We sell radio-controlled toys and want to add a ready-to-fly quadcopter drone with a camera, for beginners and teenagers who fly in gardens and parks.
It is a cheap product: where two answers both work, take the cheaper.

1. Volume: 50,000 a year.
2. Size: no more than 620 × 620 mm and 200 mm high, ready to fly. Mass: no more than 700 g with battery.
3. Battery: it must take our stock pack, 7.4 V, 2 Ah, 70 × 35 × 21 mm, 99 g, with its leads and plugs. The pack must sit behind a door that needs a tool, and nothing small may come loose when it is changed.
4. Flight: 0.14 hours (a little over 8 minutes) a charge, at a mean draw of 90 W.
5. Lift: we will advertise 500 g of slung load, for short hops on a fresh pack.
6. Camera: 1280 × 720 on a removable micro card. On command it looks anywhere from level to straight down, also while the craft stands on flat ground. A picture 80° wide must show no part of the craft, and rotor vibration must not spoil it. The mount must carry a camera of up to 80 g, for a later model.
7. Beginners drift into walls: the blades must not be what touches first. A blocked propeller must not burn out its motor.
8. Use: outdoors in dry weather, landing on grass and paving.
9. Repair: our service desk must be able to change an arm or the main electronics with a screwdriver and no soldering.
10. It must pair with our 2.4 GHz handset.
11. Making: we have a toy maker's usual base. That means presswork, machining, plastics moulding and forming, die casting, printing and assembly in house or nearby, with suppliers of wire parts, extrusions, rubber, foam, circuit boards, small motors and catalogue hardware.

**Design reasoning**

## What 500 g asks of four rotors

I aim at 550 g flying mass, but the pieces add up to nearer 620 g, so I size with 620 g until one is weighed.

- Hover: 0.62 × 9.81 / 4 = 1.5 N a rotor.
- With the slung load: 1.12 × 9.81 / 4 = 2.75 N a rotor.

A two-blade propeller of 235 mm should give 2.9 N at 4,900 rpm. That is an estimate to be tested. So is its torque, about 0.046 N m at that speed and 0.024 N m in hover, near 3,500 rpm.

Energy: 90 W × 0.14 h = 12.6 Wh, which is 85% of the pack's 14.8 Wh.

## Keeping the craft out of its own picture

An 80° picture in 16:9 reaches 25° above level. With the lens under the middle of the rotors, the front blade tips are 257 mm ahead and 108 mm up. That is 23°, so they show.

I move the body forward, which puts the lens 97 mm ahead of the middle. The tips then stand at 34°. The guards' front corners stand at about 26° and 49° to the side, so they are outside the frame too. This gives two short front arms, almost sideways, and two long rear arms swept back 28° from the tail direction.

The price is a nose-heavy craft, by an estimated 20 mm. The front rotors hover at 1.7 N each. The slung load therefore hangs at the tail, 36.5 mm behind the middle, where it asks 2.64 N of each front rotor and 2.85 N of each rear one. Under the middle itself it would ask 2.96 N of each front rotor, more than the 2.9 N there is. Its cord goes up through one of two 3 mm holes beside the canopy's tail peg, over the peg and down through the other, so it cannot slip off.

## Main choices

| Choice | Taken | Set aside | What settles it |
|---|---|---|---|
| Rotor drive | brushed motor, one spur stage | same motor, direct | the propeller needs 0.046 N m; the motor stalls at 0.04 |
| | | brushless, direct | four three-phase controllers in a cheap toy |
| Arm | aluminium tube 18 × 0.5 mm | ABS tube, 1.4 mm wall | same 12 g, but 13 times the sag |
| Cover | formed sheet, 0.5 mm | moulded cover, 1.2 mm | about twice the mass |
| Camera mount | soft dampers | rigid mount | rotors shake at 58 to 82 Hz |

## Rotor drive

Eleven teeth drive 64 at module 0.4, which is 5.82 to 1 on 15 mm centres. At full throttle the motor gives 0.046 / 5.82 = 0.008 N m, a fifth of its stall torque. It then turns at 0.8 × 36,000 = 28,800 rpm, and the rotor at 4,950 rpm.

The drive is rated at 0.03 N m continuous and 0.06 peak. Hover asks about 0.027 N m of the front rotors, too near the rating to trust on an estimate, and full throttle is above it. The stronger motors asked for below must leave room here too. At rated torque the front rotors let the craft carry less than 100 g.

Motor and shaft sit in one moulded carrier, so one piece sets the gear centres. The 3 mm shaft runs in two sintered bushes whose seats are reamed in one pass. A clip under the lower bush takes the lift. A flat drives gear and propeller, and a lock nut clamps both on a shoulder.

All four motors are the same part; red and black are crossed at the two clockwise rotors. A blocked motor would draw 20 A. The board holds it to 5.5 A and stops all four after 0.3 s.

## Arms and frame

The rear rotor stands 187 mm from the mouth of its root socket. At the screw holes just inside, 2.9 N × 191 mm over a net section modulus of 99 mm³ gives 5.6 MPa. Even three times that at the holes' edges is far below the 70 MPa or so that 6063-T6 bears in fatigue, so strength in flight does not size the tube.

Stiffness does. With about 60 g at the end and a rigid root, the aluminium tube rings near 118 Hz, above the rotors' turning speed. In hover the two blades pass at 117 Hz, though, which would set the arm ringing. Before release the rear tubes need another wall or diameter, worked out with the finger cages on, to part the two frequencies; then this is to be tested. The ABS tube would ring near 33 Hz, and every start would pass through it.

A 0.5 mm wall cannot hold a screw thread, so each tube end gets a moulded insert. The leads run past it inside the tube. The roots are sandwiched between two 1 mm plates, and this frame drops into a moulded tray.

The rear arms leave where the tray's walls are cut to kerbs 3.6 mm high. There the battery cage carries the tail, by a brace on each side that ties the tray to the rear sockets.

## Camera tilt and dampers

A 9 g servo turns the cradle. With 80 g on it the largest lever in the range is 28.5 mm, looking down: 0.08 × 9.81 × 0.0285 = 0.022 N m, against 0.05 rated. The case clears the ground by about 13 mm at its lowest point in the swing.

Four silicone bellows, estimated at 0.4 N/mm each, hold about 45 g. That is 30 Hz, and it passes roughly a third of the hover vibration.

## Battery and landing gear

The pack enters from below, so the canopy stays on. Its plug, 5.2 mm thick, lies in the 6.4 mm between pack and door. A foam pad glued to the door presses the pack against the cage's roof. The door slides on six tabs and is locked by one captive screw.

Each landing gear has a single leg, ahead of the battery bay. A landing therefore bends and twists the leg, which is why it is glass-filled nylon, ribbed inside.

## Materials and processes at 50,000 a year

| Pieces | Material | Process | What it asks of the shape |
|---|---|---|---|
| Tray, cage, door, sockets, inserts, pod shells, damper plates, tilt bracket, cradle, camera case and back, caps, button | ABS | injection moulding | draft, even walls, mostly 1.2 to 2.2 mm, cored posts |
| Lens ring | ABS | moulded, chrome plated | flat back to part on |
| Motor carrier, landing gear | PA6-GF30 | injection moulding | ribs, one open side |
| Propellers | PA6 | injection moulding | one mould for each hand |
| Guards | PP | injection moulding | parting follows the bars |
| Main gear | acetal | injection moulding | gate at the hub's end |
| Canopy posts | PC | injection moulding | slide for the clip's hole |
| Canopy | PETG | vacuum formed, trimmed | no undercuts |
| Dampers | silicone | compression moulded | can be blown off a core |
| Arm tubes | aluminium 6063-T6 | sawn, drilled, notched, anodised | same ends on both lengths |
| Centre plates | aluminium 5052-H32 | stamped | flat |
| Pinion | brass C360 | turned, hobbed | open ends |
| Rotor shaft | 23MnB4 | headed, turned, thread rolled, milled, hardened, ground | one shoulder |
| Boards | FR4 | etched, placed, reflowed | two screws or one |

Bought: motors, servo, bushes, camera module, switch, plugs, aerial, memory card, battery, clips, nuts, screws, the door's insert, releasable cable tie, double-sided tape, foam.

## Leads, assembly and service

The battery leads pass the plates inside a plastic well of the cage, so no metal edge touches them ahead of the 25 A fuse. Each arm has a keyed motor plug beside the board and a small lamp socket on it. The aerial is a 31 mm wire, a quarter wave at 2.4 GHz, under the plastic canopy.

Order: drives, pods and arms; arms between the plates; frame into tray; cage, switch and main board; landing gear; camera mount; battery and door; canopy; guards and propellers.

To change an arm, take off three clips and the canopy, part two plugs and undo four screws at the root socket. The front finger cages will overhang the canopy, so they must unscrew first. A motor alone still needs soldering, so the service part is the whole arm.

To change the main board, take off the door and the canopy, part the plugs, open the leads' tie by hand, peel the board's halves of the motor plugs off their tape and undo two screws. The spare board comes with fresh tape on its plugs.

## Check against the brief

| Target | Verdict |
|---|---|
| 50,000 a year | met by the choice of processes |
| 620 × 620 × 200 mm | met: about 540 × 560 × 175. Cages make it 550 long, and must share the 25 mm of height left with the longer legs named below |
| 700 g | met as drawn: 550 g aimed at, about 620 g by adding up. Whether finger cages, stronger drives, other rear tubes and longer legs fit into the 80 g left is to be tested |
| Pack, door, no loose parts | met: bay 71 × 36 mm, captive screw |
| 0.14 h at 90 W | met on paper (85% of the pack); to be tested |
| 500 g | missed as it stands: 11.6 N of lift against 11.0 N of weight leaves little for control, least at the rear rotors with 2.85 of 2.9 N in use, and torque is above the continuous rating. A craft of 700 g would ask 1.2 × 9.81 / 4 = 2.94 N of each rotor, more than the 2.9 N there is. Before release, stronger motors, with pods, gears, propellers, current limit, fuse, plugs and leads to suit, must leave lift for control; lift and flight time are then to be tested |
| Level to straight down, on the ground | met, 13 mm clear |
| 1280 × 720 on a removable card | met by the bought camera module |
| Nothing in the picture | met looking level without cages, with them to be tested; near 50° down the left skid's front end stands about 41° off centre, against the picture's 40°: to be tested |
| Vibration | to be tested |
| 80 g camera | met at the servo: 0.022 of 0.05 N m. Looking down, it puts about 0.7 N on each rear damper: to be tested |
| Wall before blades | met to the sides and rear, by 18 mm. In front only 3 mm, and the ring lies under the blades, so beyond about 7° nose-down a blade touches first: missed there until the cages below are fitted |
| Blocked propeller | to be tested |
| Dry outdoor use, landing on grass and paving | to be tested: no landing load is worked out for the legs, and grass can reach the camera, which hangs only 23 mm up when level and 13 mm at the lowest point of its swing. The pods are open and the bushes unsealed, so sand will wear them. Before release the legs must be made longer, to lift the camera out of mown grass, and worked out for a hard landing, the bushes shielded from sand, and the camera made to turn level before the craft lands |
| Repair with a screwdriver, no solder | met for the arm and the main board. A common cable tie would have to be cut, and hot melt under the plugs would need a glue gun, so the tie is releasable and the plugs sit on double-sided tape |
| Handset | to be tested |
| Low cost | not costed |

The guards are meant for walls. They are not a finger cage. Open blades can cut a beginner's hand, so before release each guard must become a closed cage round, over and under its propeller, with gaps too narrow for a finger. That costs mass and lift and lowers the arms' 118 Hz; its front must stay above the picture, and the rear two must be narrower where they meet, since full rings of the guards' radius would overlap there by 9 mm.

The model does not have the changes named here yet: it still has the open guards, the unshielded bushes, the present motors, rear tubes and legs, and the parts that go with them.

design.py (build123d, millimetres) builds the pieces and their assembly, and ends with product, the parts list, where each made piece names the folder of its shop programs. Part 1 of 3:

FILE: design.py
"""Camera quadcopter with four geared brushed rotors on tube arms. The nose points to -x, the left side to -y."""

import functools
import math

from build123d import *


# Mouldings and screws
WALL, POD_WALL = 1.4, 1.2
DRAFT = 1
PILOT, CLEAR, HEAD_ROOM, BOSS = 1.6, 2.2, 4.4, 4.2  # for 2 mm thread-forming screws
SMALL_PILOT = 1.3  # for 1.7 mm screws
POST_PILOT = 7.4  # depth of the hole in a post

# Rotor axes and arms
ARM_Z = 113
ROTOR_X, FRONT_Y, REAR_Y = 140, 142, 131
FRONT_SWEEP, REAR_SWEEP = 101.5, 28  # from the tail direction
TUBE_D, TUBE_WALL, FRONT_TUBE, REAR_TUBE = 18, 0.5, 66, 165
TUBE_SEAT, TUBE_IN, TUBE_HOLE = 18.1, 18, 2.1
INSERT_R, WING_HALF, WING_T, WING_LIP = TUBE_D / 2 - TUBE_WALL - 0.08, 8.9, 1.3, 0.7  # the insert in each tube end
KEY_D, KEY_NOTCH = 1.4, 1.5  # the insert's keys, and the half-round notches for them in the tube's ends
SLEEVE_SCREWS = (4, 14)  # from the mouth of a sleeve, and from the end of a tube
SLEEVE_R, BEAD_R, BEAD_W, PAD_W, PAD_TOP = 11, 11.9, 1.5, 4.8, 12.3

# Root socket, from its mouth inward
SLEEVE_L, SOCKET_L, TAIL_HALF, TAIL_TOP = 22, 47, 10.5, 6
TAIL_NEAR, TAIL_FAR, TAIL_SIDE = 28, 42, 7
WIRE_WAY = 6.6
DOWEL_D, DOWELS = 2.2, (26, 44)  # under the tail, at the root; they stand in the lower plate

# Pod, about the rotor axis with x outward along the arm. Rows: x, half width, height, fullness, depth, fullness
NECK_X = -58
POD_ROWS = [
    (NECK_X, 11, 11, 0.55, 11, 0.55), (-51, 11, 11, 0.55, 11, 0.55), (-44, 11, 11, 0.55, 11, 0.55), (-37, 11.5, 12.5, 0.55, 11, 0.58),
    (-30, 13.5, 16.5, 0.56, 10.8, 0.66), (-23, 17, 22, 0.6, 10.4, 0.75), (-16, 20.5, 26, 0.67, 10, 0.82), (-8, 22.4, 27.6, 0.74, 10, 0.85),
    (0, 22.8, 27.6, 0.76, 10, 0.85), (7, 21.8, 27.6, 0.73, 10, 0.85), (13, 19, 25.5, 0.68, 10, 0.82), (18, 14.2, 19.5, 0.62, 9, 0.76),
    (21, 8.6, 12, 0.58, 6.6, 0.66), (22.2, 4, 5.6, 0.55, 3.4, 0.6),
]
COLLAR_D, COLLAR_TOP, STALK_HOLE = 12.4, 29, 9.6
WINDOW_W, WINDOW_R, WINDOW_Z, WINDOW_ANGLES = 9.2, 16.8, 13, (0, 100, -100)
GILL_X, GILL_W, GILL_Z, GILL_SLANT = (-27.5, -23.5, -19.5), 1.1, 8, 14
CUP_TOP, CUP_FLOOR = (-5, -33.5, 13, 13), (-23, -22.8, 9, 9.5)  # z, inner end, outer end, half width
VENT_X, VENT_W, VENT_Z = (-13.5, -7, -0.5), 3.4, (-19.5, -12.5)
GUARD_SCREW_R, GUARD_SCREW_ANGLE = 17.2, 35
CARRIER_FEET, CARRIER_FOOT_Z, FOOT_PILOT = [(8.2, 8.4), (8.2, -8.4), (-29.6, 0)], -5.6, 0.6  # over the three flutes of the cup

# Rotor drive
MODULE, PINION_TEETH, GEAR_TEETH, SHIFT, BACKLASH = 0.4, 11, 64, 0.35, 0.06
RATIO = GEAR_TEETH / PINION_TEETH
MOTOR_X = -MODULE * (PINION_TEETH + GEAR_TEETH) / 2
MOTOR_D, MOTOR_FLATS, MOTOR_L, MOTOR_BOSS, MOTOR_SHAFT, MOTOR_KNURL, MOTOR_SHAFT_L, MOTOR_HOLES = 20.1, 15.4, 25, 6.1, 2, 2.02, 9, 12
DECK_Z, DECK_T, TOWER_D, TOWER_Z = 9, 1.6, 9, -9
DECK_TOP = DECK_Z + DECK_T
DECK_KNEE, DECK_RIB, DECK_RIB_Z, CARRIER_CORE = -23.6, 1, 5, 7.4
MOTOR_TERMINALS = 6.6  # either side of its axis; the inboard one is marked plus
BUSH_BORE, BUSH_OD, BUSH_L, BUSH_FLANGE, BUSH_T, BUSH_SEAT = 3, 6, 4, 9, 1.5, 5.97
END_PLAY = 0.2
SHAFT_D, SHAFT_FLAT, SHOULDER_D, SHAFT_TOP, THREAD_D, THREAD_PITCH, THREAD_L = 2.96, 1, 5, 53, 3, 0.5, 7.5
GROOVE_D, GROOVE_W, E_CLIP_D, E_CLIP_T = 2.3, 0.7, 6, 0.6  # DIN 6799
GROOVE_Z = TOWER_Z - BUSH_T - END_PLAY - E_CLIP_T
SHAFT_Z, SHOULDER_Z = GROOVE_Z - 1.2, DECK_TOP + BUSH_T + END_PLAY
GEAR_Z, GEAR_FACE, GEAR_HUB_D, STALK_Z = 13.2, 3, 6.2, 27
PINION_Z, PINION_L, PINION_BORE, PINION_LEAD_IN = 12.4, 5, 2, 0.3
LAMP_X, LAMP_L, LAMP_W, LAMP_T, LAMP_Z, LAMP_SCREW, LAMP_LED = 1, 9, 13, 1, -17.4, (0.5, -3.6), (1.5, 1.5)

# Propeller. Rows: radius, leading edge, trailing edge, thickness, blade angle
HUB_D, HUB_Z, HUB_TOP, STALK_D, BLADE_Z = 15, 39.6, 47, 8.4, 42.1
BLADE_R = 117.5
BLADE_ROWS = [(5, 3.4, -3.4, 2.6, 26), (14, 5.2, -6, 2.4, 26), (24, 8.8, -12, 2.2, 25.5), (35, 10.3, -15, 2, 23), (48, 10.2, -14.6, 1.8, 20.5), (62, 9.5, -12.9, 1.7, 18),
              (76, 8.6, -11, 1.5, 16), (90, 7.8, -9.2, 1.4, 14), (104, 6.9, -7.5, 1.2, 12.5), (118, 6, -5.8, 1.1, 11.5)]
BLADE_EDGE, BLADE_CAMBER = 0.7, 0.05
CAP_D, CAP_H, CAP_FLUTES, CAP_GAP = 15.6, 14.8, 10, 0.2
MARK_D, MARK_DEPTH, MARKS = 1.4, 0.3, {-1: [0], 1: [-1.1, 1.1]}  # one dot for clockwise, two for anticlockwise, on each hub and on the belly by its arm
NUT_FLATS, NUT_HEX, NUT_H = 5.5, 2.4, 4  # ISO 10511 M3

# Guard
GUARD_R, GUARD_HALF, GUARD_CORNER, GUARD_W, GUARD_H = 134, 52.5, 4, 3.4, 4.4
GUARD_RISE, GUARD_FLAT_R = 14.6, 66
GUARD_ROOT_R, GUARD_ROOT_HALF, TONGUE_T, TONGUE_R = (20.8, 24.2), 17.4, 2, 14.4

# Centre plates, chassis, battery bay; in the product's own coordinates
PLATE_T = 1
UPPER_PLATE_Z, LOWER_PLATE_Z = ARM_Z + TAIL_TOP, ARM_Z - TAIL_TOP - PLATE_T
FLOOR_Z, KERB_Z, CHASSIS_TOP, CHASSIS_FLARE, TAIL_CORNER = 102, 105.6, 126, 2.5, 4
NOSE_X, TAIL_X, BELLY_HALF = -128, 33.5, 31
CHASSIS_PLAN = [(NOSE_X, BELLY_HALF), (-45.5, BELLY_HALF), (-41.5, 23.5), (TAIL_X, 21.5)]
FRAME_POSTS = [(x, y) for x in (-97, -73) for y in (-19, 19)]
MARK_PLACES = [(-121, 27), (-121, 27), (-26, 21.3), (-26, 21.3)]
MOUNT_POSTS, MOUNT_Z = [(-113, -25), (-113, 25), (-48, -19.5), (-48, 19.5)], 96.5
BATTERY = (70, 35, 21)
BAY_X, BAY_L, BAY_W = -9, 71, 36
BAY_FRONT = BAY_X - BAY_L / 2
NOTCH_X, NOTCH_HALF, SIGNAL_X = -50.2, 10.2, -53.6  # the floor's notch for the pack's leads, and its slot for those of camera and servo
WELL_X, WELL_Z, WELL_WALL = -55, (104.6, 122.5), 1.3  # the cage's well, which keeps all these leads off the plates' edges
PLATE_BACK = WELL_X - WELL_WALL - 0.8
BAY_SCREW_X, DOOR_INSERT_D, DOOR_INSERT_L, DOOR_BOSS_Z, DOOR_BOSS_HALF, DOOR_LIP_HALF = 30.4, 3, 4, 104.8, 2.3, 16.8
DOOR_SCREW_L, DOOR_THREAD_L, DOOR_WAIST, DOOR_THREAD = 7, 2.6, 1.4, 2  # captive screw, and the M2 thread in the door that keeps it
DETENT = 0.3  # the foam draws the door's tabs down behind nubs of this height
DOOR_TABS, DOOR_TAB_L, DOOR_SLIDE, DOOR_TAB_Z, DOOR_RAIL_Z = (-39, -14, 16), 4, 5.5, FLOOR_Z + WALL + DETENT, 105
DOOR_WINDOW_X, PAD_X, BATTERY_PAD = -24, -12, (40, 10)
CAGE_EAR_Z, CAGE_ROOF, CAGE_SKIRT = UPPER_PLATE_Z + PLATE_T, 129.4, 110  # the roof leaves the pack room to swell over its plug
BRACE_X, BRACE_Y, BRACE_W = -30.5, 21.8, 4.4  # posts at the front of the tail's walls, which the cage ties to the rear sockets
BATTERY_Z = CAGE_ROOF - BATTERY[2]
POWER_PLUG, POWER_PITCH, POWER_PLUG_AT = (28, 5.2), 5, (-10, 10.8)  # length and diameter of its two barrels; it lies between pack and door
POWER_D, MOTOR_LEAD_D, THIN_D, BEND = 2.2, 1.4, 0.8, 3  # leads, and their bend radius in diameters
TIE_X, TIE_POST, TIE_W, TIE_T, TIE_HEAD = -48.3, (2.4, 2), 2.5, 1, (3.6, 5, 4.7)
MOTOR_PLUG, MOTOR_PITCH, FRONT_PLUG_AT, REAR_PLUG_AT = (15, 5.6, 3.4), 2.6, (-116.2, 15), (-79.5, 125.3)  # x and y on the plate, x and z on the wall
PEG_D, PEG_Z, PEG_END, PEG_HOLE_X, CLIP_WIRE, CLIP_HOLE = 2.8, 123, 49.6, 47.5, 0.7, 1
PEG_WEB_END, PEG_WEB_HALF, PEG_WEB_DEPTH = 43, 11, 9
HOOK_X, HOOK_Y, HOOK_HOLE = 36.5, 3.4, 3  # two holes beside the tail peg; the slung load's cord loops through them, over the peg
CANOPY_POSTS, POST_SHOULDER, POST_HOLE_Z, POST_KEY = [(-100, -27.2), (-100, 27.2)], 129.7, 131.9, -3.8

# Boards
BOARD_X, BOARD_Z, BOARD_L, BOARD_W, BOARD_T, BOARD_CORNER, BOARD_SCREW_Y, BOARD_RESTS = -85, 124.5, 56, 49, 1.6, 1.5, 15.5, (-104, -79)
MOTOR_PADS, MOTOR_PAD_PITCH = [(-16, -22), (-16, 22), (10, 22), (10, -22)], 4.6  # from the board's middle, arm by arm
LAMP_SOCKETS = [(-25, -14), (-25, 14), (25, 21), (25, -21)]
SERVO_SOCKET, CAMERA_SOCKET, SWITCH_SOCKET, SUPPLY_PADS, SUPPLY_PITCH = (25, 7.1), (25, 14.9), (25, 0), (24.6, -8.5), 6
SOCKET_PITCH, HEADER_PITCH = 1.25, 2.54  # white sockets, and the header for the servo's standard plug
AERIAL_AT, AERIAL_HOLE = (-25.5, 3), 0.9
SWITCH_PADS, LAMP_PADS = [(-5.8, 3.6), (-5.8, -3.6)], [(-2.9, -1.2), (-2.9, -4.2)]
SWITCH_X, SWITCH_Z, SWITCH_L, SWITCH_W, SWITCH_T, SWITCH_SCREWS = 3, 135, 26, 12, 1, 9.5
SWITCH_BODY, SWITCH_H, SWITCH_OUT, SWITCH_STEM, SWITCH_TRAVEL, SWITCH_LATCH, SWITCH_PITCH, SWITCH_PIN_HOLE = 7, 7.2, 12, 3, 2.5, 1.5, (2.54, 5), 0.9
BUTTON_D, BUTTON_H, BUTTON_GRIP, BUTTON_FLANGE = 11.4, 5.6, 3, 1
BUTTON_POCKET, BUTTON_POCKET_DEPTH = SWITCH_BODY + 0.6, 1  # takes the top of the switch when the button is pressed

# Landing gear: along the skid, up from the floor, outward from the middle
LEG_X, LEG_W, LEG_DEPTH, LEG_SLOPE, LEG_TOP, LEG_WALL, GEAR_WALL = -59, 15, 10, 0.53, 99.5, 2, 1.4
SKID_AHEAD, SKID_BEHIND, SKID_IN, SKID_Z, KNEE_Z = 65, 103, 65, 9.8, 17
SKID_BAR, FOOT_ROOT, FOOT_END, FOOT_L = (7.4, 8), (8.3, 9), (SKID_Z, 12), 19  # half height, depth
TEE_HALF, TEE_TOP, TEE_DEPTH, TEE_STUDS = 15.5, 29, 9.6, [(-7, 17), (7, 17)]
FLANGE_RIM = [(8.5, 12.4, 2), (8.5, 22.4, 1), (12.4, 24, 2), (12.4, 30.6, 2)]  # along the skid, outward, corner radius
RECESS, SPIGOT_D, SPIGOT_L, LEG_SCREWS = 0.5, 3.6, 1.1, [(-5, 16), (5, 16), (-9.5, 27.4), (9.5, 27.4)]
BELLY_SEAT_Z = 104.4

# Damped mount, tilt axis and camera
MOUNT_T, DAMPER_GAP, DAMPER_D, DAMPER_NECK, DAMPER_HEAD, DAMPER_WALL = 1.5, 10, 9.4, 6.6, 8.6, 0.7
DAMPER_BORE = DAMPER_NECK - 2 * DAMPER_WALL
DAMPERS = [(-105, -18), (-105, 18), (-58, -17), (-58, 17)]
SWING_Z = MOUNT_Z - 2 * MOUNT_T - DAMPER_GAP
BRACKET_POSTS, BRACKET_ROOF, ROOF_T, BRACKET_Z, BRACKET_SIDE = [(-91, -14.5), (-91, 14.5), (-74, -18.2), (-74, 18.2)], 79.4, 2.2, 66.4, -14.8
BRACKET_PILOT = 5.1
TILT_X, TILT_Z, TILT_RANGE, PIVOT_D, SERVO_Y = -60, 73, 90, 4, 3
SERVO_L, SERVO_W, SERVO_EARS, SERVO_EAR_T, SERVO_HOLES, SERVO_UP, SERVO_DOWN, SERVO_AXIS = 22.8, 12.2, 32.3, 2.5, (-19.2, 8.6), 6.8, 15.9, 6.1
SERVO_COLLAR, SERVO_SPLINE, HORN_TOP, HORN_T, HORN_L, HORN_W, HORN_SCREW = 4, 4.8, 15, 1.5, 18, 4.4, 13.5
HORN_SEAT, HORN_RIB, HORN_RIBS = HORN_W + 0.1, 1.2, (10, 16.5)  # the ribs that key the cradle to the horn's arm, and their ends from the tilt axis
CAMERA_X, CAMERA_Z, CAMERA_W, CAMERA_H, CAMERA_D, BACK_T = -71, 44.5, 65, 40, 24, 1.6
LENS_AT, RING_D, RING_BORE, RING_H, LENS_D = (13, 1.5), 25.5, 19, 5, 12
CASE_SCREWS, CASE_JOINT = [(x, y) for x in (-25.8, 25.8) for y in (-13.4, 13.4)], 14
MODULE_Z, MODULE_T, MODULE_SCREWS = 10, 1, [(-9, -5), (-9, 5)]
PANEL_DEPTH, CARD, CARD_END, CARD_Z, CARD_SLOT = 0.4, (15, 11, 0.8), -32.4, 11.4, 12.4  # a microSD card stands proud of the sunk panel
CRADLE_T, CRADLE_SCREWS = 2, [(0, -14.5), (0, 11)]

# Canopy, from its lowest edge. Rows of the cage that holds its inner face: x, crown, six points (y, z) toward the side, edge
CANOPY_Z, CANOPY_T, CANOPY_EDGE = 101, 0.5, 64
CANOPY_CAGE = [
    *((x, 0, (6, 0), (10, 0), (13, 0), (16, 0), (19, 0), (45, 0), 0) for x in (-157, -150, -146)),
    (-144, 1, (7, 0), (10, 0), (13, 0), (16, 0), (19, 0), (45, 0), 0),
    (-142, 13, (7, 11), (11, 6), (14, 5), (17, 0), (20, 0), (46, 0), 0),
    (-138, 24, (10, 22), (14, 15), (18, 15), (21, 3), (25, 0), (48, 0), 0),
    (-135.5, 28, (11, 26), (15, 19), (20, 19), (23, 6), (27, 1), (50, 0), 0),
    (-133.5, 31, (12, 29), (16, 22), (21, 22), (24, 16), (30, 15), (52, 15), 14),
    (-130, 36, (12, 34), (16, 26), (21, 28), (24, 24), (31, 24), (52, 24), 23),
    (-121, 43, (13, 41), (17, 31), (22, 34), (24, 27), (32, 28), (52, 28), 27),
    (-108, 49, (13, 47), (17, 36), (22, 38), (24, 28.5), (33, 28.5), (50, 26), 18),
    (-92, 52, (13, 51), (17, 39), (23, 40), (24.5, 29), (34, 29), (45, 25), 7),
    (-72, 52, (14, 51), (18, 40), (26, 42), (29, 31), (35, 31), (49, 27), 8),
    (-52, 51, (14, 50), (18, 41), (28, 42), (32, 33), (39, 33), (52, 28), 11),
    (-36, 50, (14, 49), (18, 41), (28, 42), (33, 33), (39, 31), (51, 27), 15),
    (-22, 48, (14, 48), (18, 41), (27, 41), (33, 34), (35, 24), (50, 24), 22),
    (-4, 46.4, (13, 46.4), (17, 40), (26, 40), (31, 34), (33, 21), (50, 21), 21),
    (11, 46.2, (11, 46), (15, 39), (24, 38), (30, 33), (32, 21), (50, 21), 21),
    (15, 41.8, (9, 41), (15, 39), (24, 37), (30, 32), (32, 21), (50, 21), 21),
    (26, 40, (8, 40), (15, 38), (23, 36), (29, 31), (30.5, 23), (50, 23), 23),
    (34, 44, (7, 43), (13, 38), (19, 36), (24, 33), (26, 28), (50, 28), 28),
    (42.5, 40, (6, 39), (12, 35), (16, 33), (19, 32), (22, 31), (50, 31), 31),
    (44.5, 30, (6, 30), (12, 29), (16, 29), (19, 29), (22, 28), (50, 28), 28),
    *((x, 15, (6, 15), (12, 15), (16, 15), (19, 15), (22, 15), (50, 15), 15) for x in (47, 52, 58)),
]
CANOPY_RIM = [(-147, 10, 12), (-137, 24, 4.5), (-136.5, 45, 3), (-110, 49, 10), (-97, 50, 5), (-87, 42, 6), (-56, 57, 14), (-38, 56, 8),
              (-31.5, 41, 4.5), (-25, 34.8, 6), (29, 31.5, 20), (43.4, 20, 3), (43.4, 4.6, 2.2), (47, 4.6, 1.3)]  # trim line: x, y, corner radius

X, Y, Z = Vector(1, 0, 0), Vector(0, 1, 0), Vector(0, 0, 1)
ON_BASE = (Align.CENTER, Align.CENTER, Align.MIN)
SUBTRACT = Mode.SUBTRACT

# Arms: name, side, rotor place, direction, tube, sense seen from above, blade direction
ARMS = [
    ("front left", -1, (-ROTOR_X, -FRONT_Y), -FRONT_SWEEP, FRONT_TUBE, -1, 64),
    ("front right", 1, (-ROTOR_X, FRONT_Y), FRONT_SWEEP, FRONT_TUBE, 1, 60),
    ("rear right", 1, (ROTOR_X, REAR_Y), REAR_SWEEP, REAR_TUBE, -1, 47),
    ("rear left", -1, (ROTOR_X, -REAR_Y), -REAR_SWEEP, REAR_TUBE, 1, 54),
]
SIDES = [arm[1] for arm in ARMS]
PODS = [Pos(*place, ARM_Z) * Rot(Z=way) for _, _, place, way, *_ in ARMS]
TUBES = [pod * Pos(NECK_X + TUBE_IN - arm[4]) for pod, arm in zip(PODS, ARMS)]
SOCKETS = [tube * Pos(TUBE_IN) for tube in TUBES]


def spot(place, x=0, y=0, z=0):
    return (place * Pos(x, y, z)).position


def polar(radius, angle):
    return radius * math.cos(math.radians(angle)), radius * math.sin(math.radians(angle))


def motor_pad(k, pole):
    """The plus (1) or switched minus (-1) pad of an arm's motor on the main board."""
    x, y = MOTOR_PADS[k]
    return x + pole * SIDES[k] * MOTOR_PAD_PITCH / 2, y


def socket_pin(at, pin, count, pitch=SOCKET_PITCH):
    """A pin of a socket on the main board; pin 1 is the leftmost."""
    return at[0], at[1] + (pin - (count + 1) / 2) * pitch


def both_sides(half):
    """The outline of a symmetric piece from the corners of its right half, front to back."""
    return [(x, -y, *more) for x, y, *more in half] + half[::-1]


GUARD_SCREWS = [polar(GUARD_SCREW_R, way * GUARD_SCREW_ANGLE) for way in (1, -1)]
UPPER_SCREWS = [tuple(spot(s, x, y * side))[:2] for x, y in ((-TAIL_FAR, TAIL_SIDE), (-TAIL_NEAR, -TAIL_SIDE)) for s, side in zip(SOCKETS, SIDES)]
LOWER_SCREWS = [tuple(spot(s, x, y * side))[:2] for x, y in ((-TAIL_FAR, -TAIL_SIDE), (-TAIL_NEAR, TAIL_SIDE)) for s, side in zip(SOCKETS, SIDES)]
PLATE_SCREWS, CAGE_EARS = UPPER_SCREWS[:6], [*UPPER_SCREWS[6:], (BAY_SCREW_X, 0)]
BRACE_POSTS = [(BRACE_X, side * BRACE_Y) for side in (-1, 1)]
CAGE_SCREWS = CAGE_EARS + BRACE_POSTS
BELLY_SCREWS, UNDER_SCREWS = LOWER_SCREWS[2:4], LOWER_SCREWS[:2] + LOWER_SCREWS[4:]
UPPER_PLATE_HOLES = UPPER_SCREWS + FRAME_POSTS + CANOPY_POSTS + [(x + POST_KEY, y) for x, y in CANOPY_POSTS]
LOWER_PLATE_HOLES = LOWER_SCREWS + [tuple(spot(s, -x))[:2] for s in SOCKETS for x in DOWELS]
UPPER_PLATE_WINDOWS = [(-116, 0, 8, 13, 2), *((x, 0, 6, 6, 2) for x in BOARD_RESTS)]  # x, y, length, width, corner radius
LOWER_PLATE_WINDOWS = [(-104, 0, 30, 14, 3), UPPER_PLATE_WINDOWS[-1]]
CHASSIS_POSTS = [*((x, y, UPPER_PLATE_Z) for x, y in FRAME_POSTS), *((BOARD_X, y, BOARD_Z) for y in (-BOARD_SCREW_Y, BOARD_SCREW_Y)), (BAY_SCREW_X, 0, CAGE_EAR_Z)]
LEG_BOSSES = [(LEG_X + x, side * y) for side in (-1, 1) for x, y in LEG_SCREWS]


# Shapes that many mouldings share

def lean(height, draft=DRAFT):
    return abs(height) * math.tan(math.radians(draft))


def peg(at, d, length, way=Z, draft=0.6):
    """A pin, boss or cored hole, d across where it starts; it narrows by the draft (a negative one widens)."""
    plane = Plane(at, z_dir=way)
    return Solid.make_cone(d / 2, d / 2 - lean(length, draft), length, plane) if draft else Solid.make_cylinder(d / 2, length, plane)


def rod(at, d, length, way=Z):
    return peg(at, d, length, way, 0)


def pilot(at, depth, way=Z):
    """The cored hole for a 2 mm thread-forming screw."""
    return peg(at, PILOT + lean(depth, 0.6), depth, way)


def block(x0, x1, y0, y1, z0, z1, draft=0.0, r=0.0):
    """A block of the given plan at z0, which narrows by the draft toward z1; r rounds its corners."""
    ends = []
    for z, d in ((z0, 0), (z1, lean(z1 - z0, draft))):
        rim = Wire.make_polygon([(x0 + d, y0 + d, z), (x1 - d, y0 + d, z), (x1 - d, y1 - d, z), (x0 + d, y1 - d, z)])
        ends.append(rim.fillet_2d(r - d, rim.vertices()) if r else rim)
    return Solid.make_loft(ends, ruled=True) if draft else Solid.extrude(Face(ends[0]), Z * (z1 - z0))


def rib(a, b, thick, z0, z1, draft=0.6):
    """A rib from a to b in plan, thick at z0."""
    run = Vector(b) - Vector(a)
    return Pos(*a) * Rot(Z=math.degrees(math.atan2(run.Y, run.X))) * block(0, run.length, -thick / 2, thick / 2, z0, z1, draft)


def outline(corners, radius=0.0):
    """A sketch through corners (x, y) or (x, y, radius)."""
    with BuildSketch() as sketch:
        with BuildLine():
            if radius or len(corners[0]) > 2:
                FilletPolyline(*[c[:2] for c in corners], radius=[c[2] if len(c) > 2 else radius for c in corners], close=True)
            else:
                Polyline(*corners, close=True)
        make_face()
    return sketch.sketch


def smoothed(rows):
    """Rows of numbers or points with their corners cut, so that a loft through them flows."""
    mix = lambda a, b, t: a + (b - a) * t if isinstance(a, Vector) else tuple(p + (q - p) * t for p, q in zip(a, b))
    return [rows[0], *(mix(a, b, t) for a, b in zip(rows, rows[1:]) for t in (0.25, 0.75)), rows[-1]]


def arch(middle, across, up, full, slope=0.03, skirt=0.0):
    """A closed D section on its flat side. full: 0.55 is an ellipse, 0.85 nearly square. skirt carries it on below that side."""
    tuck = across.normalized() * (slope * full * up.length)
    poles = [across, across - tuck + up * full, across * full + up, -across * full + up, tuck - across + up * full, -across]
    crown = Edge.make_bspline([middle + p for p in poles], [0, 0, 0, 0, 1, 1, 2, 2, 2, 2], 3)
    foot, drop = across + across.normalized() * (slope * skirt), up.normalized() * -skirt
    base = [-across, drop - foot, drop + foot, across] if skirt else [-across, across]
    return Wire([crown, *Wire.make_polygon([middle + p for p in base], close=False).edges()])


# Arms

def tube(length):
    with BuildPart() as arm:
        with BuildSketch(Plane.YZ):
            Circle(TUBE_D / 2)
            Circle(TUBE_D / 2 - TUBE_WALL, mode=SUBTRACT)
        extrude(amount=length)
        with Locations(*[(x, 0) for x in tube_holes(length)]):
            Hole(TUBE_HOLE / 2)
        add([rod((x, -TUBE_D, 0), KEY_NOTCH, 2 * TUBE_D, Y) for x in (0, length)], mode=SUBTRACT)
    return arm.part


def tube_holes(length):
    return [*SLEEVE_SCREWS, *(length - x for x in SLEEVE_SCREWS[::-1])]


def make_front_tube():
    return tube(FRONT_TUBE)


def make_rear_tube():
    return tube(REAR_TUBE)


def make_tube_insert():
    """Takes the four screws of a sleeve, with the leads on both sides of it. Its wings grip the bore, stop on the tube's end, and key the tube to the sleeve."""
    (near, far), bore = SLEEVE_SCREWS, TUBE_D / 2 - TUBE_WALL
    with BuildPart() as insert:
        for way in (1, -1):
            add([*(peg((x, 0, 0), BOSS + 0.2, TUBE_D / 2, Z * way) for x in SLEEVE_SCREWS), rib((near, 0), (far, 0), 1.2, 0, way * 6)])
        with BuildSketch():
            Polygon((0, 0), (far + 3, 0), (far + 3, INSERT_R - 1.2), (far + 1.4, INSERT_R), (0, INSERT_R), align=None)
        revolve(axis=Axis.X, mode=Mode.INTERSECT)
        wing = [(-WING_LIP, WING_HALF), (0, WING_HALF), (0, bore), (2, bore), (near + 1, 1)]
        extrude(outline(both_sides(wing)), WING_T / 2, both=True)
        add([rod((0.05, way * (WING_HALF - 0.1), 0), KEY_D, 2, -Y * way) for way in (1, -1)])
        add([pilot((x, 0, way * INSERT_R), INSERT_R, -Z * way) for x in SLEEVE_SCREWS for way in (1, -1)], mode=SUBTRACT)
    return insert.part


def wing_slot(x0, x1):
    return block(x0, x1, -WING_HALF - 0.1, WING_HALF + 0.1, -WING_T / 2 - 0.1, WING_T / 2 + 0.1)


def screw_pad(mouth, inward, side):
    """The raised pad that carries the two screws of a sleeve."""
    x0, x1 = sorted(mouth + inward * x for x in (SLEEVE_SCREWS[0] - PAD_W / 2 + 0.2, SLEEVE_SCREWS[1] + PAD_W / 2))
    return block(x0, x1, -PAD_W / 2 - 0.2, PAD_W / 2 + 0.2, side * (SLEEVE_R - 1.2), side * PAD_TOP, 4, PAD_W / 2)


def socket_bore():
    """The tube's seat with its lead-in and shoulder, and the room for the leads behind it."""
    r = TUBE_SEAT / 2
    with BuildPart() as bore:
        with BuildSketch(Plane.XZ):
            Polygon((-TUBE_IN - 0.8, 0), (3, 0), (3, r + 0.6), (0, r + 0.6), (-0.4, r + 0.17), (-TUBE_IN, r), (-TUBE_IN, r - 1.3), (-TUBE_IN - 0.8, r - 1.4), align=None)
        revolve(axis=Axis.X)
        add(wing_slot(-TUBE_IN - 0.8, 1 - TUBE_IN))
    return bore.part


def make_root_socket():
    tail = outline([(-SOCKET_L, TAIL_HALF - 2.5), (-SOCKET_L, 2.5 - TAIL_HALF), (2.5 - SOCKET_L, -TAIL_HALF), (1 - SLEEVE_L, -TAIL_HALF), (1 - SLEEVE_L, TAIL_HALF), (2.5 - SOCKET_L, TAIL_HALF)])
    with BuildPart() as socket:
        add([rod((0, 0, 0), 2 * SLEEVE_R, SLEEVE_L + 1, -X), rod((0, 0, 0), 2 * BEAD_R, BEAD_W, -X)])
        add([block(-SLEEVE_L - 1, -0.5, 0.2 - BEAD_R, BEAD_R - 0.2, -0.9, 0.9), screw_pad(0, -1, 1), screw_pad(0, -1, -1)])
        add(block(-SLEEVE_L, 15, -20, 20, 0, 14, DRAFT) + block(-SLEEVE_L, 15, -20, 20, 0, -14, DRAFT), mode=Mode.INTERSECT)
        extrude(tail, TAIL_TOP, both=True, taper=DRAFT)
        add(socket_bore(), mode=SUBTRACT)
        for side in (1, -1):
            add(block(-SOCKET_L - 2, -SLEEVE_L - 0.1, -3.6, 3.6, side * 0.8, side * 7, -DRAFT), mode=SUBTRACT)  # channel for the leads
            pockets = [(2.6 - TAIL_FAR, -2.6 - TAIL_NEAR, 1.3), (2.4 - TAIL_NEAR, -SLEEVE_L - 1.3, 0.65)]
            add([block(x0, x1, y - half, y + half, side * 0.8, side * 7, -DRAFT, 0.5) for x0, x1, half in pockets for y in (-TAIL_SIDE, TAIL_SIDE)], mode=SUBTRACT)
        add(block(-SLEEVE_L - 2, 1 - TUBE_IN, -WIRE_WAY / 2, WIRE_WAY / 2, 0.8, 13, -DRAFT), mode=SUBTRACT)
        add([block(2.4 - SLEEVE_SCREWS[1], -2.4 - SLEEVE_SCREWS[0], -1.2, 1.2, side * (PAD_TOP - 1), side * (PAD_TOP + 1), -4, 0.4) for side in (1, -1)], mode=SUBTRACT)  # groove between the screws
        add([peg((-x, 0, 0), DOWEL_D, TAIL_TOP + PLATE_T, -Z) for x in DOWELS])
        chamfer(socket.edges().filter_by(GeomType.CIRCLE).filter_by(lambda e: e.is_closed and e.radius < DOWEL_D / 2 and abs(e.arc_center.Z + TAIL_TOP + PLATE_T) < 0.01), 0.3)
        with Locations(*[(-x, 0) for x in SLEEVE_SCREWS]):
            Hole(CLEAR / 2)
        add([pilot((-x, y, side * TAIL_TOP), TAIL_TOP, -Z * side) for x in (TAIL_NEAR, TAIL_FAR) for y in (-TAIL_SIDE, TAIL_SIDE) for side in (1, -1)], mode=SUBTRACT)
    return socket.part


# Pods

@functools.cache
def pod_body(side, inset=0.0):
    """The upper (1) or lower (-1) half of the pod's skin; with an inset, what lies that far inside it, from the tube's shoulder on."""
    rows = smoothed([(x, half, *(more[:2] if side > 0 else more[2:])) for x, half, *more in POD_ROWS])
    sections = []
    for before, (x, half, high, full), after in zip([rows[0], *rows], rows, [*rows[1:], rows[-1]]):
        wide, tall = ((after[k] - before[k]) / (after[0] - before[0]) for k in (1, 2))
        mean = (wide + tall) / 2
        shift = inset * mean / math.hypot(1, mean)
        slope = 0.03 + 0.005 * max(high - SLEEVE_R, 0)
        half, high = half + wide * shift - inset * math.hypot(1, wide), high + tall * shift - inset * math.hypot(1, tall)
        sections.append(arch(X * (x + shift), Y * half, Z * (side * high), full, slope, 1 if inset else 0))
    body = Solid.make_loft(sections)
    return body & block(NECK_X + TUBE_IN + 1.2, 40, -40, 40, -2 * side, 40 * side, DRAFT) if inset else body


def pod_neck(side):
    """Bead, side ridges and screw pad of a neck."""
    with BuildPart() as neck:
        add([rod((NECK_X - 0.2, 0, 0), 2 * BEAD_R, BEAD_W + 0.2, X), screw_pad(NECK_X, 1, side)])
        extrude(outline(both_sides([(NECK_X + 0.5, BEAD_R - 0.2), (-39, BEAD_R + 0.2), (-31, 14), (-22, 16.6)])), 0.9, both=True)
        add(block(NECK_X - 0.19, 0, -30, 30, 0, side * 14, 0.7), mode=Mode.INTERSECT)
    return neck.part


def neck_bore():
    """The tube's seat, the way for the leads through its shoulder, the slot for the insert's wings, and the screw holes."""
    return [rod((NECK_X - 1, 0, 0), TUBE_SEAT, TUBE_IN + 1, X), rod((NECK_X, 0, 0), TUBE_D - 2.6, TUBE_IN + 3, X), wing_slot(NECK_X + TUBE_IN - 1, NECK_X + TUBE_IN + 3),
            *(rod((NECK_X + x, 0, -15), CLEAR, 30) for x in SLEEVE_SCREWS)]


def radial_pad(angle, width, z0, z1):
    """A screw boss that is tied to the pod's wall over its whole width."""
    return Rot(Z=angle) * block(GUARD_SCREW_R - width / 2, 28, -width / 2, width / 2, z0, z1, -0.6, width / 2 - 0.1)


def pod_openings():
    """Windows, gills and screwdriver holes of the upper shell."""
    windows = [Rot(Z=a) * block(WINDOW_R, 30, -WINDOW_W / 2, WINDOW_W / 2, WINDOW_Z, 32, -DRAFT) for a in WINDOW_ANGLES]
    gills = [Pos(x, way * (20.2 + 0.42 * x)) * Rot(Z=way * GILL_SLANT) * block(-GILL_W / 2, GILL_W / 2, *sorted((way * 0.4, way * 12)), GILL_Z, 26, -2.5) for x in GILL_X for way in (1, -1)]
    return [*windows, *gills, peg((MOTOR_X - MOTOR_HOLES / 2, 0, 16), 3.4, 14, draft=-3), peg((MOTOR_X + MOTOR_HOLES / 2, 0, 22), 3, 8, draft=-DRAFT)]


def guard_slot():
    return block(8, 30, -GUARD_ROOT_HALF - 0.45, GUARD_ROOT_HALF + 0.45, -1, GUARD_H + 0.2, 3) - peg((0, 0, -2), 2 * GUARD_ROOT_R[0] - 0.6, 8, draft=-DRAFT)


def make_upper_pod_shell():
    baffles = [Rot(Z=a) * block(WINDOW_R - 1.3, 26, -WINDOW_W / 2 - 1.2, WINDOW_W / 2 + 1.2, WINDOW_Z, 29, -DRAFT) for a in WINDOW_ANGLES]
    bosses = [radial_pad(way * GUARD_SCREW_ANGLE, BOSS - 0.2, TONGUE_T, 29) for way in (1, -1)]
    with BuildPart() as shell:
        add([pod_body(1), pod_neck(1), peg((0, 0, COLLAR_TOP - 3), COLLAR_D, 3, draft=3)])
        add(pod_body(1, POD_WALL).cut(*baffles, *bosses), mode=SUBTRACT)
        add([*neck_bore(), guard_slot(), rod((0, 0, 20), STALK_HOLE, 12)], mode=SUBTRACT)
        add(pod_openings(), mode=SUBTRACT)
        add([pilot((x, y, 0), TONGUE_T + 6) for x, y in GUARD_SCREWS], mode=SUBTRACT)
    return shell.part


def cup_body(inset=0.0):
    """The oval cup round the motor's lower end."""
    with BuildPart() as cup:
        for (z, x0, x1, half), lift in ((CUP_TOP, inset), (CUP_FLOOR, inset)):
            grow = 0.22 * lift - inset
            with BuildSketch(Plane.XY.offset(z + lift)):
                with Locations(((x0 + x1) / 2, 0)):
                    SlotOverall(x1 - x0 + 2 * grow, 2 * (half + grow))
        loft(ruled=True)
        fillet(cup.edges().group_by(Axis.Z)[0], 2 - inset)
    return cup.part


def cup_vents(way):
    """Three slanted slots in one side of the cup."""
    (z0, z1), out = VENT_Z, Y * way
    slots = lambda x, y, g: Wire.make_polygon([Vector(x + u, 0, z) + out * y for u, z in ((-VENT_W / 2 + 0.8 - g, z0 - g), (VENT_W / 2 + 0.8 + g, z0 - g), (VENT_W / 2 - 0.8 + g, z1 + g), (-VENT_W / 2 - 0.8 - g, z1 + g))])
    return [Solid.make_loft([slots(x, 7.4, 0), slots(x, 28, 0.4)], ruled=True) for x in VENT_X]


def screw_wells():
    """The wells for the screws of guard and carrier; the latter run out as flutes in the cup."""
    return [*(peg((x, y, -WALL), HEAD_ROOM, 12, -Z, -DRAFT) for x, y in GUARD_SCREWS), *(peg((x, y, CARRIER_FOOT_Z - WALL), HEAD_ROOM - 0.2, 17, -Z, -0.6) for x, y in CARRIER_FEET)]


def make_lower_pod_shell():
    floor = CUP_FLOOR[0]
    seats = [peg((x, y, CARRIER_FOOT_Z + FOOT_PILOT), HEAD_ROOM + 2, 19, -Z, -0.6) for x, y in CARRIER_FEET]
    bosses = [radial_pad(way * GUARD_SCREW_ANGLE, HEAD_ROOM + 2.2, 0, -12) for way in (1, -1)]
    bosses += [rib((2, way * 18.6), (2, way * 24), 1.1, 0, -12, -0.6) for way in (1, -1)]
    bosses += [rib(CARRIER_FEET[-1], (NECK_X + TUBE_IN + 1, 0), 1.1, -TUBE_D / 2 + 1, -12, -0.6)]
    with BuildPart() as shell:
        add([pod_body(-1), pod_neck(-1), cup_body()])
        add(pod_body(-1, POD_WALL).cut(*bosses, *seats), mode=SUBTRACT)
        add(cup_body(POD_WALL).cut(*seats), mode=SUBTRACT)
        add([rib((2, way * 18.6), (2, way * 21.1), 1.1, 0, 2.4, 4) for way in (1, -1)])  # tongues that centre the upper shell
        add(peg((*LAMP_SCREW, floor + 1), BOSS, LAMP_Z - floor - 1))
        add([rib((x, 1.6), (x, 4.2), 1.1, floor + 1, LAMP_Z + LAMP_T) for x in (LAMP_X - LAMP_L / 2 - 0.6, LAMP_X + LAMP_L / 2 + 0.6)])  # a fork that keeps the lamp board square
        add([*neck_bore(), *cup_vents(1), *cup_vents(-1), *screw_wells()], mode=SUBTRACT)
        add([rod((x, y, 1), CLEAR, 4, -Z) for x, y in GUARD_SCREWS], mode=SUBTRACT)
        add([hole for x, y in CARRIER_FEET for hole in (peg((x, y, CARRIER_FOOT_Z), BOSS + 0.15, 1, Z, -10), rod((x, y, CARRIER_FOOT_Z), CLEAR, 2, -Z))], mode=SUBTRACT)
        add(pilot((*LAMP_SCREW, LAMP_Z), 4.6, -Z), mode=SUBTRACT)
        with BuildSketch(Plane.XY.offset(floor)):  # air inlets and the lamp's opening
            with Locations((MOTOR_X, 0), LAMP_LED):
                Circle(2)
            with Locations((-7, 0)):
                RectangleRounded(3.4, 5, 0.6)
        extrude(amount=WALL + 0.5, mode=SUBTRACT)
    return shell.part


def make_motor_carrier():
    """A ribbed deck on three posts, with rotor and motor inside their triangle."""
    (outer, half), _, inner = CARRIER_FEET
    with BuildPart() as carrier:
        with BuildSketch(Plane.XY.offset(DECK_Z)):
            add(outline(both_sides([(inner[0], 1.4), (DECK_KNEE - 0.6, half + 1), (outer, half + 1)])))
            with Locations(*CARRIER_FEET):
                Circle(BOSS / 2 + 0.3)
        extrude(amount=DECK_T)
        add(peg((0, 0, DECK_Z), TOWER_D, DECK_Z - TOWER_Z, -Z))
        add([peg((x, y, CARRIER_FOOT_Z), BOSS, DECK_Z - CARRIER_FOOT_Z, Z, -0.6) for x, y in CARRIER_FEET])
        for way in (1, -1):
            foot, knee = (outer, way * (half + 0.3)), (DECK_KNEE, way * (half + 0.3))
            add([rib((0, 0), (outer, way * half), 1.3, DECK_Z, -3), rib(foot, knee, DECK_RIB, DECK_Z, DECK_RIB_Z), rib(knee, inner, DECK_RIB, DECK_Z, DECK_RIB_Z), peg((*knee, DECK_Z), 1.4, DECK_Z - DECK_RIB_Z, -Z)])
        add([hole for x, y in CARRIER_FEET for hole in (pilot((x, y, CARRIER_FOOT_Z), POST_PILOT), peg((x, y, DECK_TOP), 2.2, CARRIER_CORE, -Z))], mode=SUBTRACT)
        add(rod((0, 0, TOWER_Z), BUSH_SEAT, DECK_TOP - TOWER_Z), mode=SUBTRACT)  # one reamed bore for both 3 x 6 flanged bushes
        add([peg((0, 0, z), BUSH_OD + 0.5, 0.4, way, 45) for z, way in ((DECK_TOP, -Z), (TOWER_Z, Z))], mode=SUBTRACT)
        add([rod((MOTOR_X + x, 0, DECK_Z), d, DECK_T) for x, d in ((0, MOTOR_BOSS + 0.1), (-MOTOR_HOLES / 2, CLEAR), (MOTOR_HOLES / 2, CLEAR))], mode=SUBTRACT)
    return carrier.part


def teeth(count, shift):
    """The outline of an involute spur gear of 20 degrees, with a tooth on the x axis."""
    pitch, angle = MODULE * count / 2, math.radians(20)
    base, root, tip = pitch * math.cos(angle), pitch + MODULE * (shift - 1.25), pitch + MODULE * (shift + 1)
    involute = lambda r: math.tan(math.acos(min(base / r, 1))) - math.acos(min(base / r, 1))
    half = lambda r: math.degrees((MODULE * (math.pi / 2 + 2 * shift * math.tan(angle)) - BACKLASH) / (2 * pitch) + involute(pitch) - involute(r))
    start = max(root, base)
    radii = [start, start + (tip - start) * 0.45, tip]
    edges = []
    for middle in (360 * k / count for k in range(count)):
        up, down = ([polar(r, middle + way * half(r)) for r in radii] for way in (-1, 1))
        foot, heel, next_foot = polar(root, middle - half(root)), polar(root, middle + half(root)), polar(root, middle + 360 / count - half(root))
        edges += [Edge.make_three_point_arc(*up), Edge.make_line(up[-1], down[-1]), Edge.make_three_point_arc(*down[::-1]), Edge.make_line(heel, next_foot)]
        if root < base:
            edges += [Edge.make_line(foot, up[0]), Edge.make_line(down[0], heel)]
    return Face(Wire(edges))


def keyed_bore(z0, z1):
    """The bore of gear and propeller, with the flat that drives them. It fits at its waist and is drafted toward both ends."""
    waist, d, flat = (z0 + z1) / 2, SHAFT_D + 0.08, SHAFT_FLAT + 0.04
    halves = [peg((0, 0, waist), d, z1 - waist, Z * way, -0.55) & block(-3, 3, -3, flat, waist, end, -0.55) for way, end in ((-1, z0), (1, z1))]
    lead_in = peg((0, 0, z0), d + 0.9, 0.45, Z, 45) & block(-3, 3, -3, flat + 0.04, z0, z0 + 0.45)
    return lead_in.fuse(*halves)


def make_main_gear():
    with BuildPart() as gear:
        extrude(Pos(Z=GEAR_Z) * teeth(GEAR_TEETH, -SHIFT), GEAR_FACE, dir=Z)
        add(rod((0, 0, GEAR_Z + 1.3), 21.6, GEAR_FACE), mode=SUBTRACT)
        add(peg((0, 0, GEAR_Z), GEAR_HUB_D, STALK_Z - GEAR_Z))
        with PolarLocations(7.2, 6):
            Hole(2.2)
        add(keyed_bore(GEAR_Z, STALK_Z), mode=SUBTRACT)
    return gear.part


def make_pinion():
    with BuildPart() as pinion:
        extrude(teeth(PINION_TEETH, SHIFT), PINION_L, dir=Z)
        Hole(PINION_BORE / 2)
        chamfer(pinion.edges().filter_by(GeomType.CIRCLE).filter_by(lambda e: e.is_closed).sort_by(Axis.Z)[0], PINION_LEAD_IN)
    return pinion.part


def make_rotor_shaft():
    """The nut clamps gear and propeller on the shoulder; the clip below the bushes carries the lift."""
    with BuildPart() as shaft:
        add([rod((0, 0, SHAFT_Z), SHAFT_D, SHAFT_TOP - THREAD_L - SHAFT_Z), rod((0, 0, SHAFT_TOP), THREAD_D, THREAD_L, -Z)])
        rims = shaft.edges().filter_by(GeomType.CIRCLE).sort_by(Axis.Z)
        chamfer([rims[0], rims[-1]], 0.3)
        add(rod((0, 0, SHOULDER_Z), SHOULDER_D, GEAR_Z - SHOULDER_Z))
        add(rod((0, 0, GROOVE_Z), SHOULDER_D, GROOVE_W) - rod((0, 0, GROOVE_Z), GROOVE_D, GROOVE_W), mode=SUBTRACT)
        add(block(-3, 3, SHAFT_FLAT, 3, GEAR_Z, SHAFT_TOP + 1), mode=SUBTRACT)
    return shaft.part


def blade_stations(sense):
    """For each section of a blade along +x: leading edge, middle of the cambered line, trailing edge, thickness."""
    stations = []
    for r, lead, trail, thick, angle in BLADE_ROWS:
        at = lambda y, lift=0: Vector(r, sense * y, BLADE_Z + lean(1, angle) * y + lift)
        stations.append((at(lead), at((lead + trail) / 2, BLADE_CAMBER * max(lead - trail - 7, 0)), at(trail), thick))
    return stations


def propeller(sense):
    """Two blades that lift when they turn anticlockwise (1) or clockwise (-1), seen from above."""
    skins = [[Edge.make_bezier(lead + Z * (way * BLADE_EDGE / 2), crest * 2 - (lead + trail) / 2 + Z * (way * (thick - BLADE_EDGE / 2)), trail + Z * (way * BLADE_EDGE / 2))
              for lead, crest, trail, thick in blade_stations(sense)] for way in (1, -1)]
    tip = outline([(x, sense * y, r) for x, y, r in ((0, -20, 1), (BLADE_R - 8, -20, 1), (BLADE_R, -4.5, 2.5), (BLADE_R - 1, 4, 5), (BLADE_R - 30, 20, 1), (0, 20, 1))])
    blade = between(*skins) & extrude(tip, 60, dir=Z)
    with BuildPart() as prop:
        add([peg((0, 0, BLADE_Z), HUB_D, HUB_TOP - BLADE_Z, Z, DRAFT), peg((0, 0, BLADE_Z), HUB_D, BLADE_Z - HUB_Z, -Z, DRAFT)])
        with PolarLocations(0, 2):
            add(blade)
        add(peg((0, 0, HUB_Z), HUB_D - 2.8, HUB_TOP - HUB_Z - 1.8, Z, 2), mode=SUBTRACT)
        add(peg((0, 0, HUB_TOP - 1), STALK_D, HUB_TOP - 1 - STALK_Z, -Z))
        with PolarLocations(0, 4):
            add(rib((3, 0), (HUB_D / 2 - 0.7, 0), 1.3, HUB_TOP - 1, HUB_Z + 0.6, DRAFT))
        add(keyed_bore(STALK_Z, HUB_TOP), mode=SUBTRACT)
        add(block(-1.1, 1.1, 0, 3.2, STALK_Z - 1, STALK_Z + 0.6), mode=SUBTRACT)  # clears the gate scar on the gear's hub
        add([rod((x, HUB_D / 2 - 2.2, HUB_TOP), MARK_D, MARK_DEPTH, -Z) for x in MARKS[sense]], mode=SUBTRACT)
    return prop.part


def between(first, second):
    """The thin solid between two lofts through open sections."""
    skins = [Shell.make_loft([Wire([edge]) for edge in sections]).face() for sections in (first, second)]
    return Solid(Shell([*skins, *(Face.make_surface_from_curves(a, b) for a, b in zip(*(skin.edges() for skin in skins)))]))


def make_clockwise_propeller():
    return propeller(-1)


def make_anticlockwise_propeller():
    return propeller(1)


def bullet(r, h):
    with BuildPart() as dome:
        with BuildSketch(Plane.XZ):
            with BuildLine():
                Bezier((r, 0), (r - 0.2, 0.62 * h), (0.62 * r, h), (0, h))
                Polyline((0, h), (0, 0), (r, 0))
            make_face()
        revolve(axis=Axis.Z)
    return dome.part


def make_propeller_cap():
    with BuildPart() as cap:
        add(bullet(CAP_D / 2, CAP_H))
        with PolarLocations(CAP_D / 2 + 0.45, CAP_FLUTES, 18):  # finger flutes
            add(peg((0, 0, 0.8), 2, 10, Z - X * 0.035, 0), mode=SUBTRACT)
        add(bullet(CAP_D / 2 - 1.6, CAP_H - 3) - peg((0, 0, 0), NUT_FLATS + 2.7, CAP_H, draft=-DRAFT), mode=SUBTRACT)
        add(peg((0, 0, 0), NUT_FLATS - 0.1, CAP_H - 2), mode=SUBTRACT)
        with BuildSketch():  # for an ISO 10511 M3 lock nut
            RegularPolygon(NUT_FLATS / 2 + 0.06, 6, major_radius=False)
        extrude(amount=NUT_HEX - CAP_GAP, mode=SUBTRACT)
    return cap.part


def guard_height(r):
    """The height of the guard's middle line: flat at first, then rising to the ring."""
    return GUARD_H / 2 + GUARD_RISE * (max(r - GUARD_FLAT_R, 0) / (GUARD_R - GUARD_FLAT_R)) ** 2.4


def guard_bar(path, count, width=lambda t: GUARD_W, height=GUARD_H):
    """A bar with chamfered edges along a line or arc in plan."""
    sections = []
    for t in (k / count for k in range(count + 1)):
        at, side, w, h, c = path @ t, (path % t).cross(Z), width(t) / 2, height / 2, 0.9
        corners = [(w, c - h), (w, h - c), (w - c, h), (c - w, h), (-w, h - c), (-w, c - h), (c - w, -h), (w - c, -h)]
        sections.append(Wire.make_polygon([at + side * u + Z * (v + guard_height(at.length)) for u, v in corners]))
    return Solid.make_loft(sections)

def make_guard():
    inner, outer = GUARD_ROOT_R
    with BuildLine() as loop:
        ring = ThreePointArc(polar(GUARD_R, -GUARD_HALF), (GUARD_R, 0), polar(GUARD_R, GUARD_HALF))
        for end, way in ((0, -1), (1, 1)):
            Line((16.9, way * 14.6), ring @ end)
        fillet(loop.vertices().sort_by_distance((0, 0))[2:], GUARD_CORNER)
    with BuildPart() as guard:
        with BuildSketch():  # root, which fills the pod's slot
            Circle(outer)
            Circle(inner, mode=SUBTRACT)
            with Locations((20, 0)):
                Rectangle(20, 2 * GUARD_ROOT_HALF, mode=Mode.INTERSECT)
        extrude(amount=GUARD_H + 0.1)
        with BuildSketch():  # tongue
            Circle(inner + 1)
            with Locations((21, 0)):
                Rectangle(20.6, 26.4, mode=Mode.INTERSECT)
            Circle(TONGUE_R, mode=SUBTRACT)
            with Locations(*GUARD_SCREWS):
                Circle(CLEAR / 2, mode=SUBTRACT)
        extrude(amount=TONGUE_T)
        bars = [guard_bar(path, 6 if path.length < 20 else 14, height=GUARD_H - 0.2) for path in loop.wire().order_edges()]
        add(bars[0].fuse(*bars[1:]))
        add(guard_bar(Edge.make_line((inner + 1, 0), (GUARD_R, 0)), 28, lambda t: GUARD_W + 4 * max(14 * t - 13, 0) ** 2, GUARD_H - 0.6))
    return guard.part


def make_lamp_board():
    with BuildPart() as board:
        with BuildSketch():
            RectangleRounded(LAMP_L, LAMP_W, BOARD_CORNER)
            with Locations((LAMP_SCREW[0] - LAMP_X, -LAMP_SCREW[1])):
                Circle(CLEAR / 2, mode=SUBTRACT)
        extrude(amount=LAMP_T)
    return board.part


# Body

def centre_plate_outline(notched):
    """The outline of a centre plate, with an ear over each socket's tail; the upper plate's ears are notched for the leads."""
    ears = []
    for socket in SOCKETS[1:3]:
        edge, way = -SLEEVE_L - 0.6, WIRE_WAY / 2 + 0.2
        notch = [(edge, way, 1), (-32, way, 1.5), (-32, -way, 1.5), (edge, -way, 1)] if notched else []
        ears.append([(*tuple(spot(socket, x, y))[:2], r) for x, y, r in [(edge, TAIL_HALF, 1.5), *notch, (edge, -TAIL_HALF, 1.5)]])
    waist = [(-106, 29.9, 1), (-96, 29.9, 2), (-90, 12, 2), (-80, 12, 2), (-76.5, 24, 2), (-71.4, 30, 2)] if notched else [(-103.5, 12, 3), (-68, 12, 3), (-69.4, 29.6, 2)]
    well = NOTCH_HALF + WELL_WALL + 1.2
    rear = [(-47.4, 19.4, 1), (-47.4, well, 1.5), (PLATE_BACK, well, 1.5)] if notched else [(-47.4, 19.4, 1), (PLATE_BACK, well, 2)]
    return both_sides([(-125.4, 15, 5), *ears[0], *waist, *ears[1], *rear])


def centre_plate(notched, windows, holes):
    with BuildPart() as plate:
        with BuildSketch():
            add(outline(centre_plate_outline(notched)))
            for x, y, *size in windows:
                with Locations((x, y)):
                    RectangleRounded(*size, mode=SUBTRACT)
            with Locations(*holes):
                Circle(CLEAR / 2, mode=SUBTRACT)
        extrude(amount=PLATE_T, dir=Z)
    return plate.part


def make_upper_centre_plate():
    return centre_plate(True, UPPER_PLATE_WINDOWS, UPPER_PLATE_HOLES)


def make_lower_centre_plate():
    return centre_plate(False, LOWER_PLATE_WINDOWS, LOWER_PLATE_HOLES)


def chassis_body(inset=0.0):
    """The tray's outside; with an inset, what lies that far inside it."""
    with BuildPart() as tray:
        with BuildSketch(Plane.XY.offset(FLOOR_Z + inset)) as plan:
            Polygon(*both_sides(CHASSIS_PLAN), align=None)
            fillet(plan.vertices().group_by(Axis.X)[-1], TAIL_CORNER)
            if inset:
                offset(amount=lean(inset, CHASSIS_FLARE) - inset, kind=Kind.INTERSECTION)
        extrude(amount=CHASSIS_TOP - FLOOR_Z + (2 - inset if inset else 0), dir=Z, taper=-CHASSIS_FLARE)
    return tray.part


def arm_windows():
    """Where the chassis walls are cut down to a kerb, to let the arms out, and to a step for the cage's braces."""
    top = CHASSIS_TOP + 3
    sides = [block(x0, x1, *sorted((side * y0, side * 45)), KERB_Z, top, -3) for x0, x1, y0 in ((-140, -104.5, 13), (-72.5, -33.5, 19)) for side in (-1, 1)]
    steps = [block(BRACE_X - BRACE_W, BRACE_X + BRACE_W / 2 + 0.5, y - BRACE_W, y + BRACE_W, CAGE_EAR_Z, top, -3) for _, y in BRACE_POSTS]
    return [*sides, *steps, block(-140, -120, -20, 20, UPPER_PLATE_Z + 3, top)]


def brace_posts():
    """Screw bosses that are tied to the tail's walls over their whole width."""
    half = BRACE_W / 2
    return [block(x - half, x + half, *sorted((y - math.copysign(half, y), 1.5 * y)), FLOOR_Z + WALL - 0.2, CAGE_EAR_Z, 0.6, half - 0.1) for x, y in BRACE_POSTS]


def flange_plan(side=1, grow=0.0):
    """The outline of a leg's flange: x along the skid, y outward."""
    half = [(x + grow, side * (y + (grow if y == FLANGE_RIM[-1][1] else -grow)), r) for x, y, r in FLANGE_RIM]
    return outline([*half, *((-x, y, r) for x, y, r in half[::-1])])


def peg_webs():
    """A tee of webs that stiffens the tail peg."""
    root, half = TAIL_X + 0.2, PEG_D / 2
    flat = extrude(Pos(Z=PEG_Z) * outline(both_sides([(root, PEG_WEB_HALF), (PEG_WEB_END, half - 0.4)])), 0.6, both=True)
    side = extrude(Plane.XZ * outline([(TAIL_X - 1, PEG_Z), (TAIL_X - 1, PEG_Z - PEG_WEB_DEPTH - 1), (PEG_WEB_END, PEG_Z - half + 0.4), (PEG_WEB_END, PEG_Z)]), 2, both=True)
    return [flat, side & rib((root, 0), (PEG_END, 0), 1.3, PEG_Z, PEG_Z - PEG_WEB_DEPTH - 2)]


def tail_rebate():
    """The room in the tail for the door's lip and screw boss."""
    lip = block(TAIL_X - WALL - 0.2, TAIL_X + 3, -DOOR_LIP_HALF - 0.35, DOOR_LIP_HALF + 0.35, FLOOR_Z, DOOR_BOSS_Z + 0.2, 3)
    return lip + block(BAY_SCREW_X - DOOR_BOSS_HALF - 0.3, TAIL_X, -DOOR_BOSS_HALF - 0.3, DOOR_BOSS_HALF + 0.3, FLOOR_Z, DOOR_BOSS_Z, DRAFT)
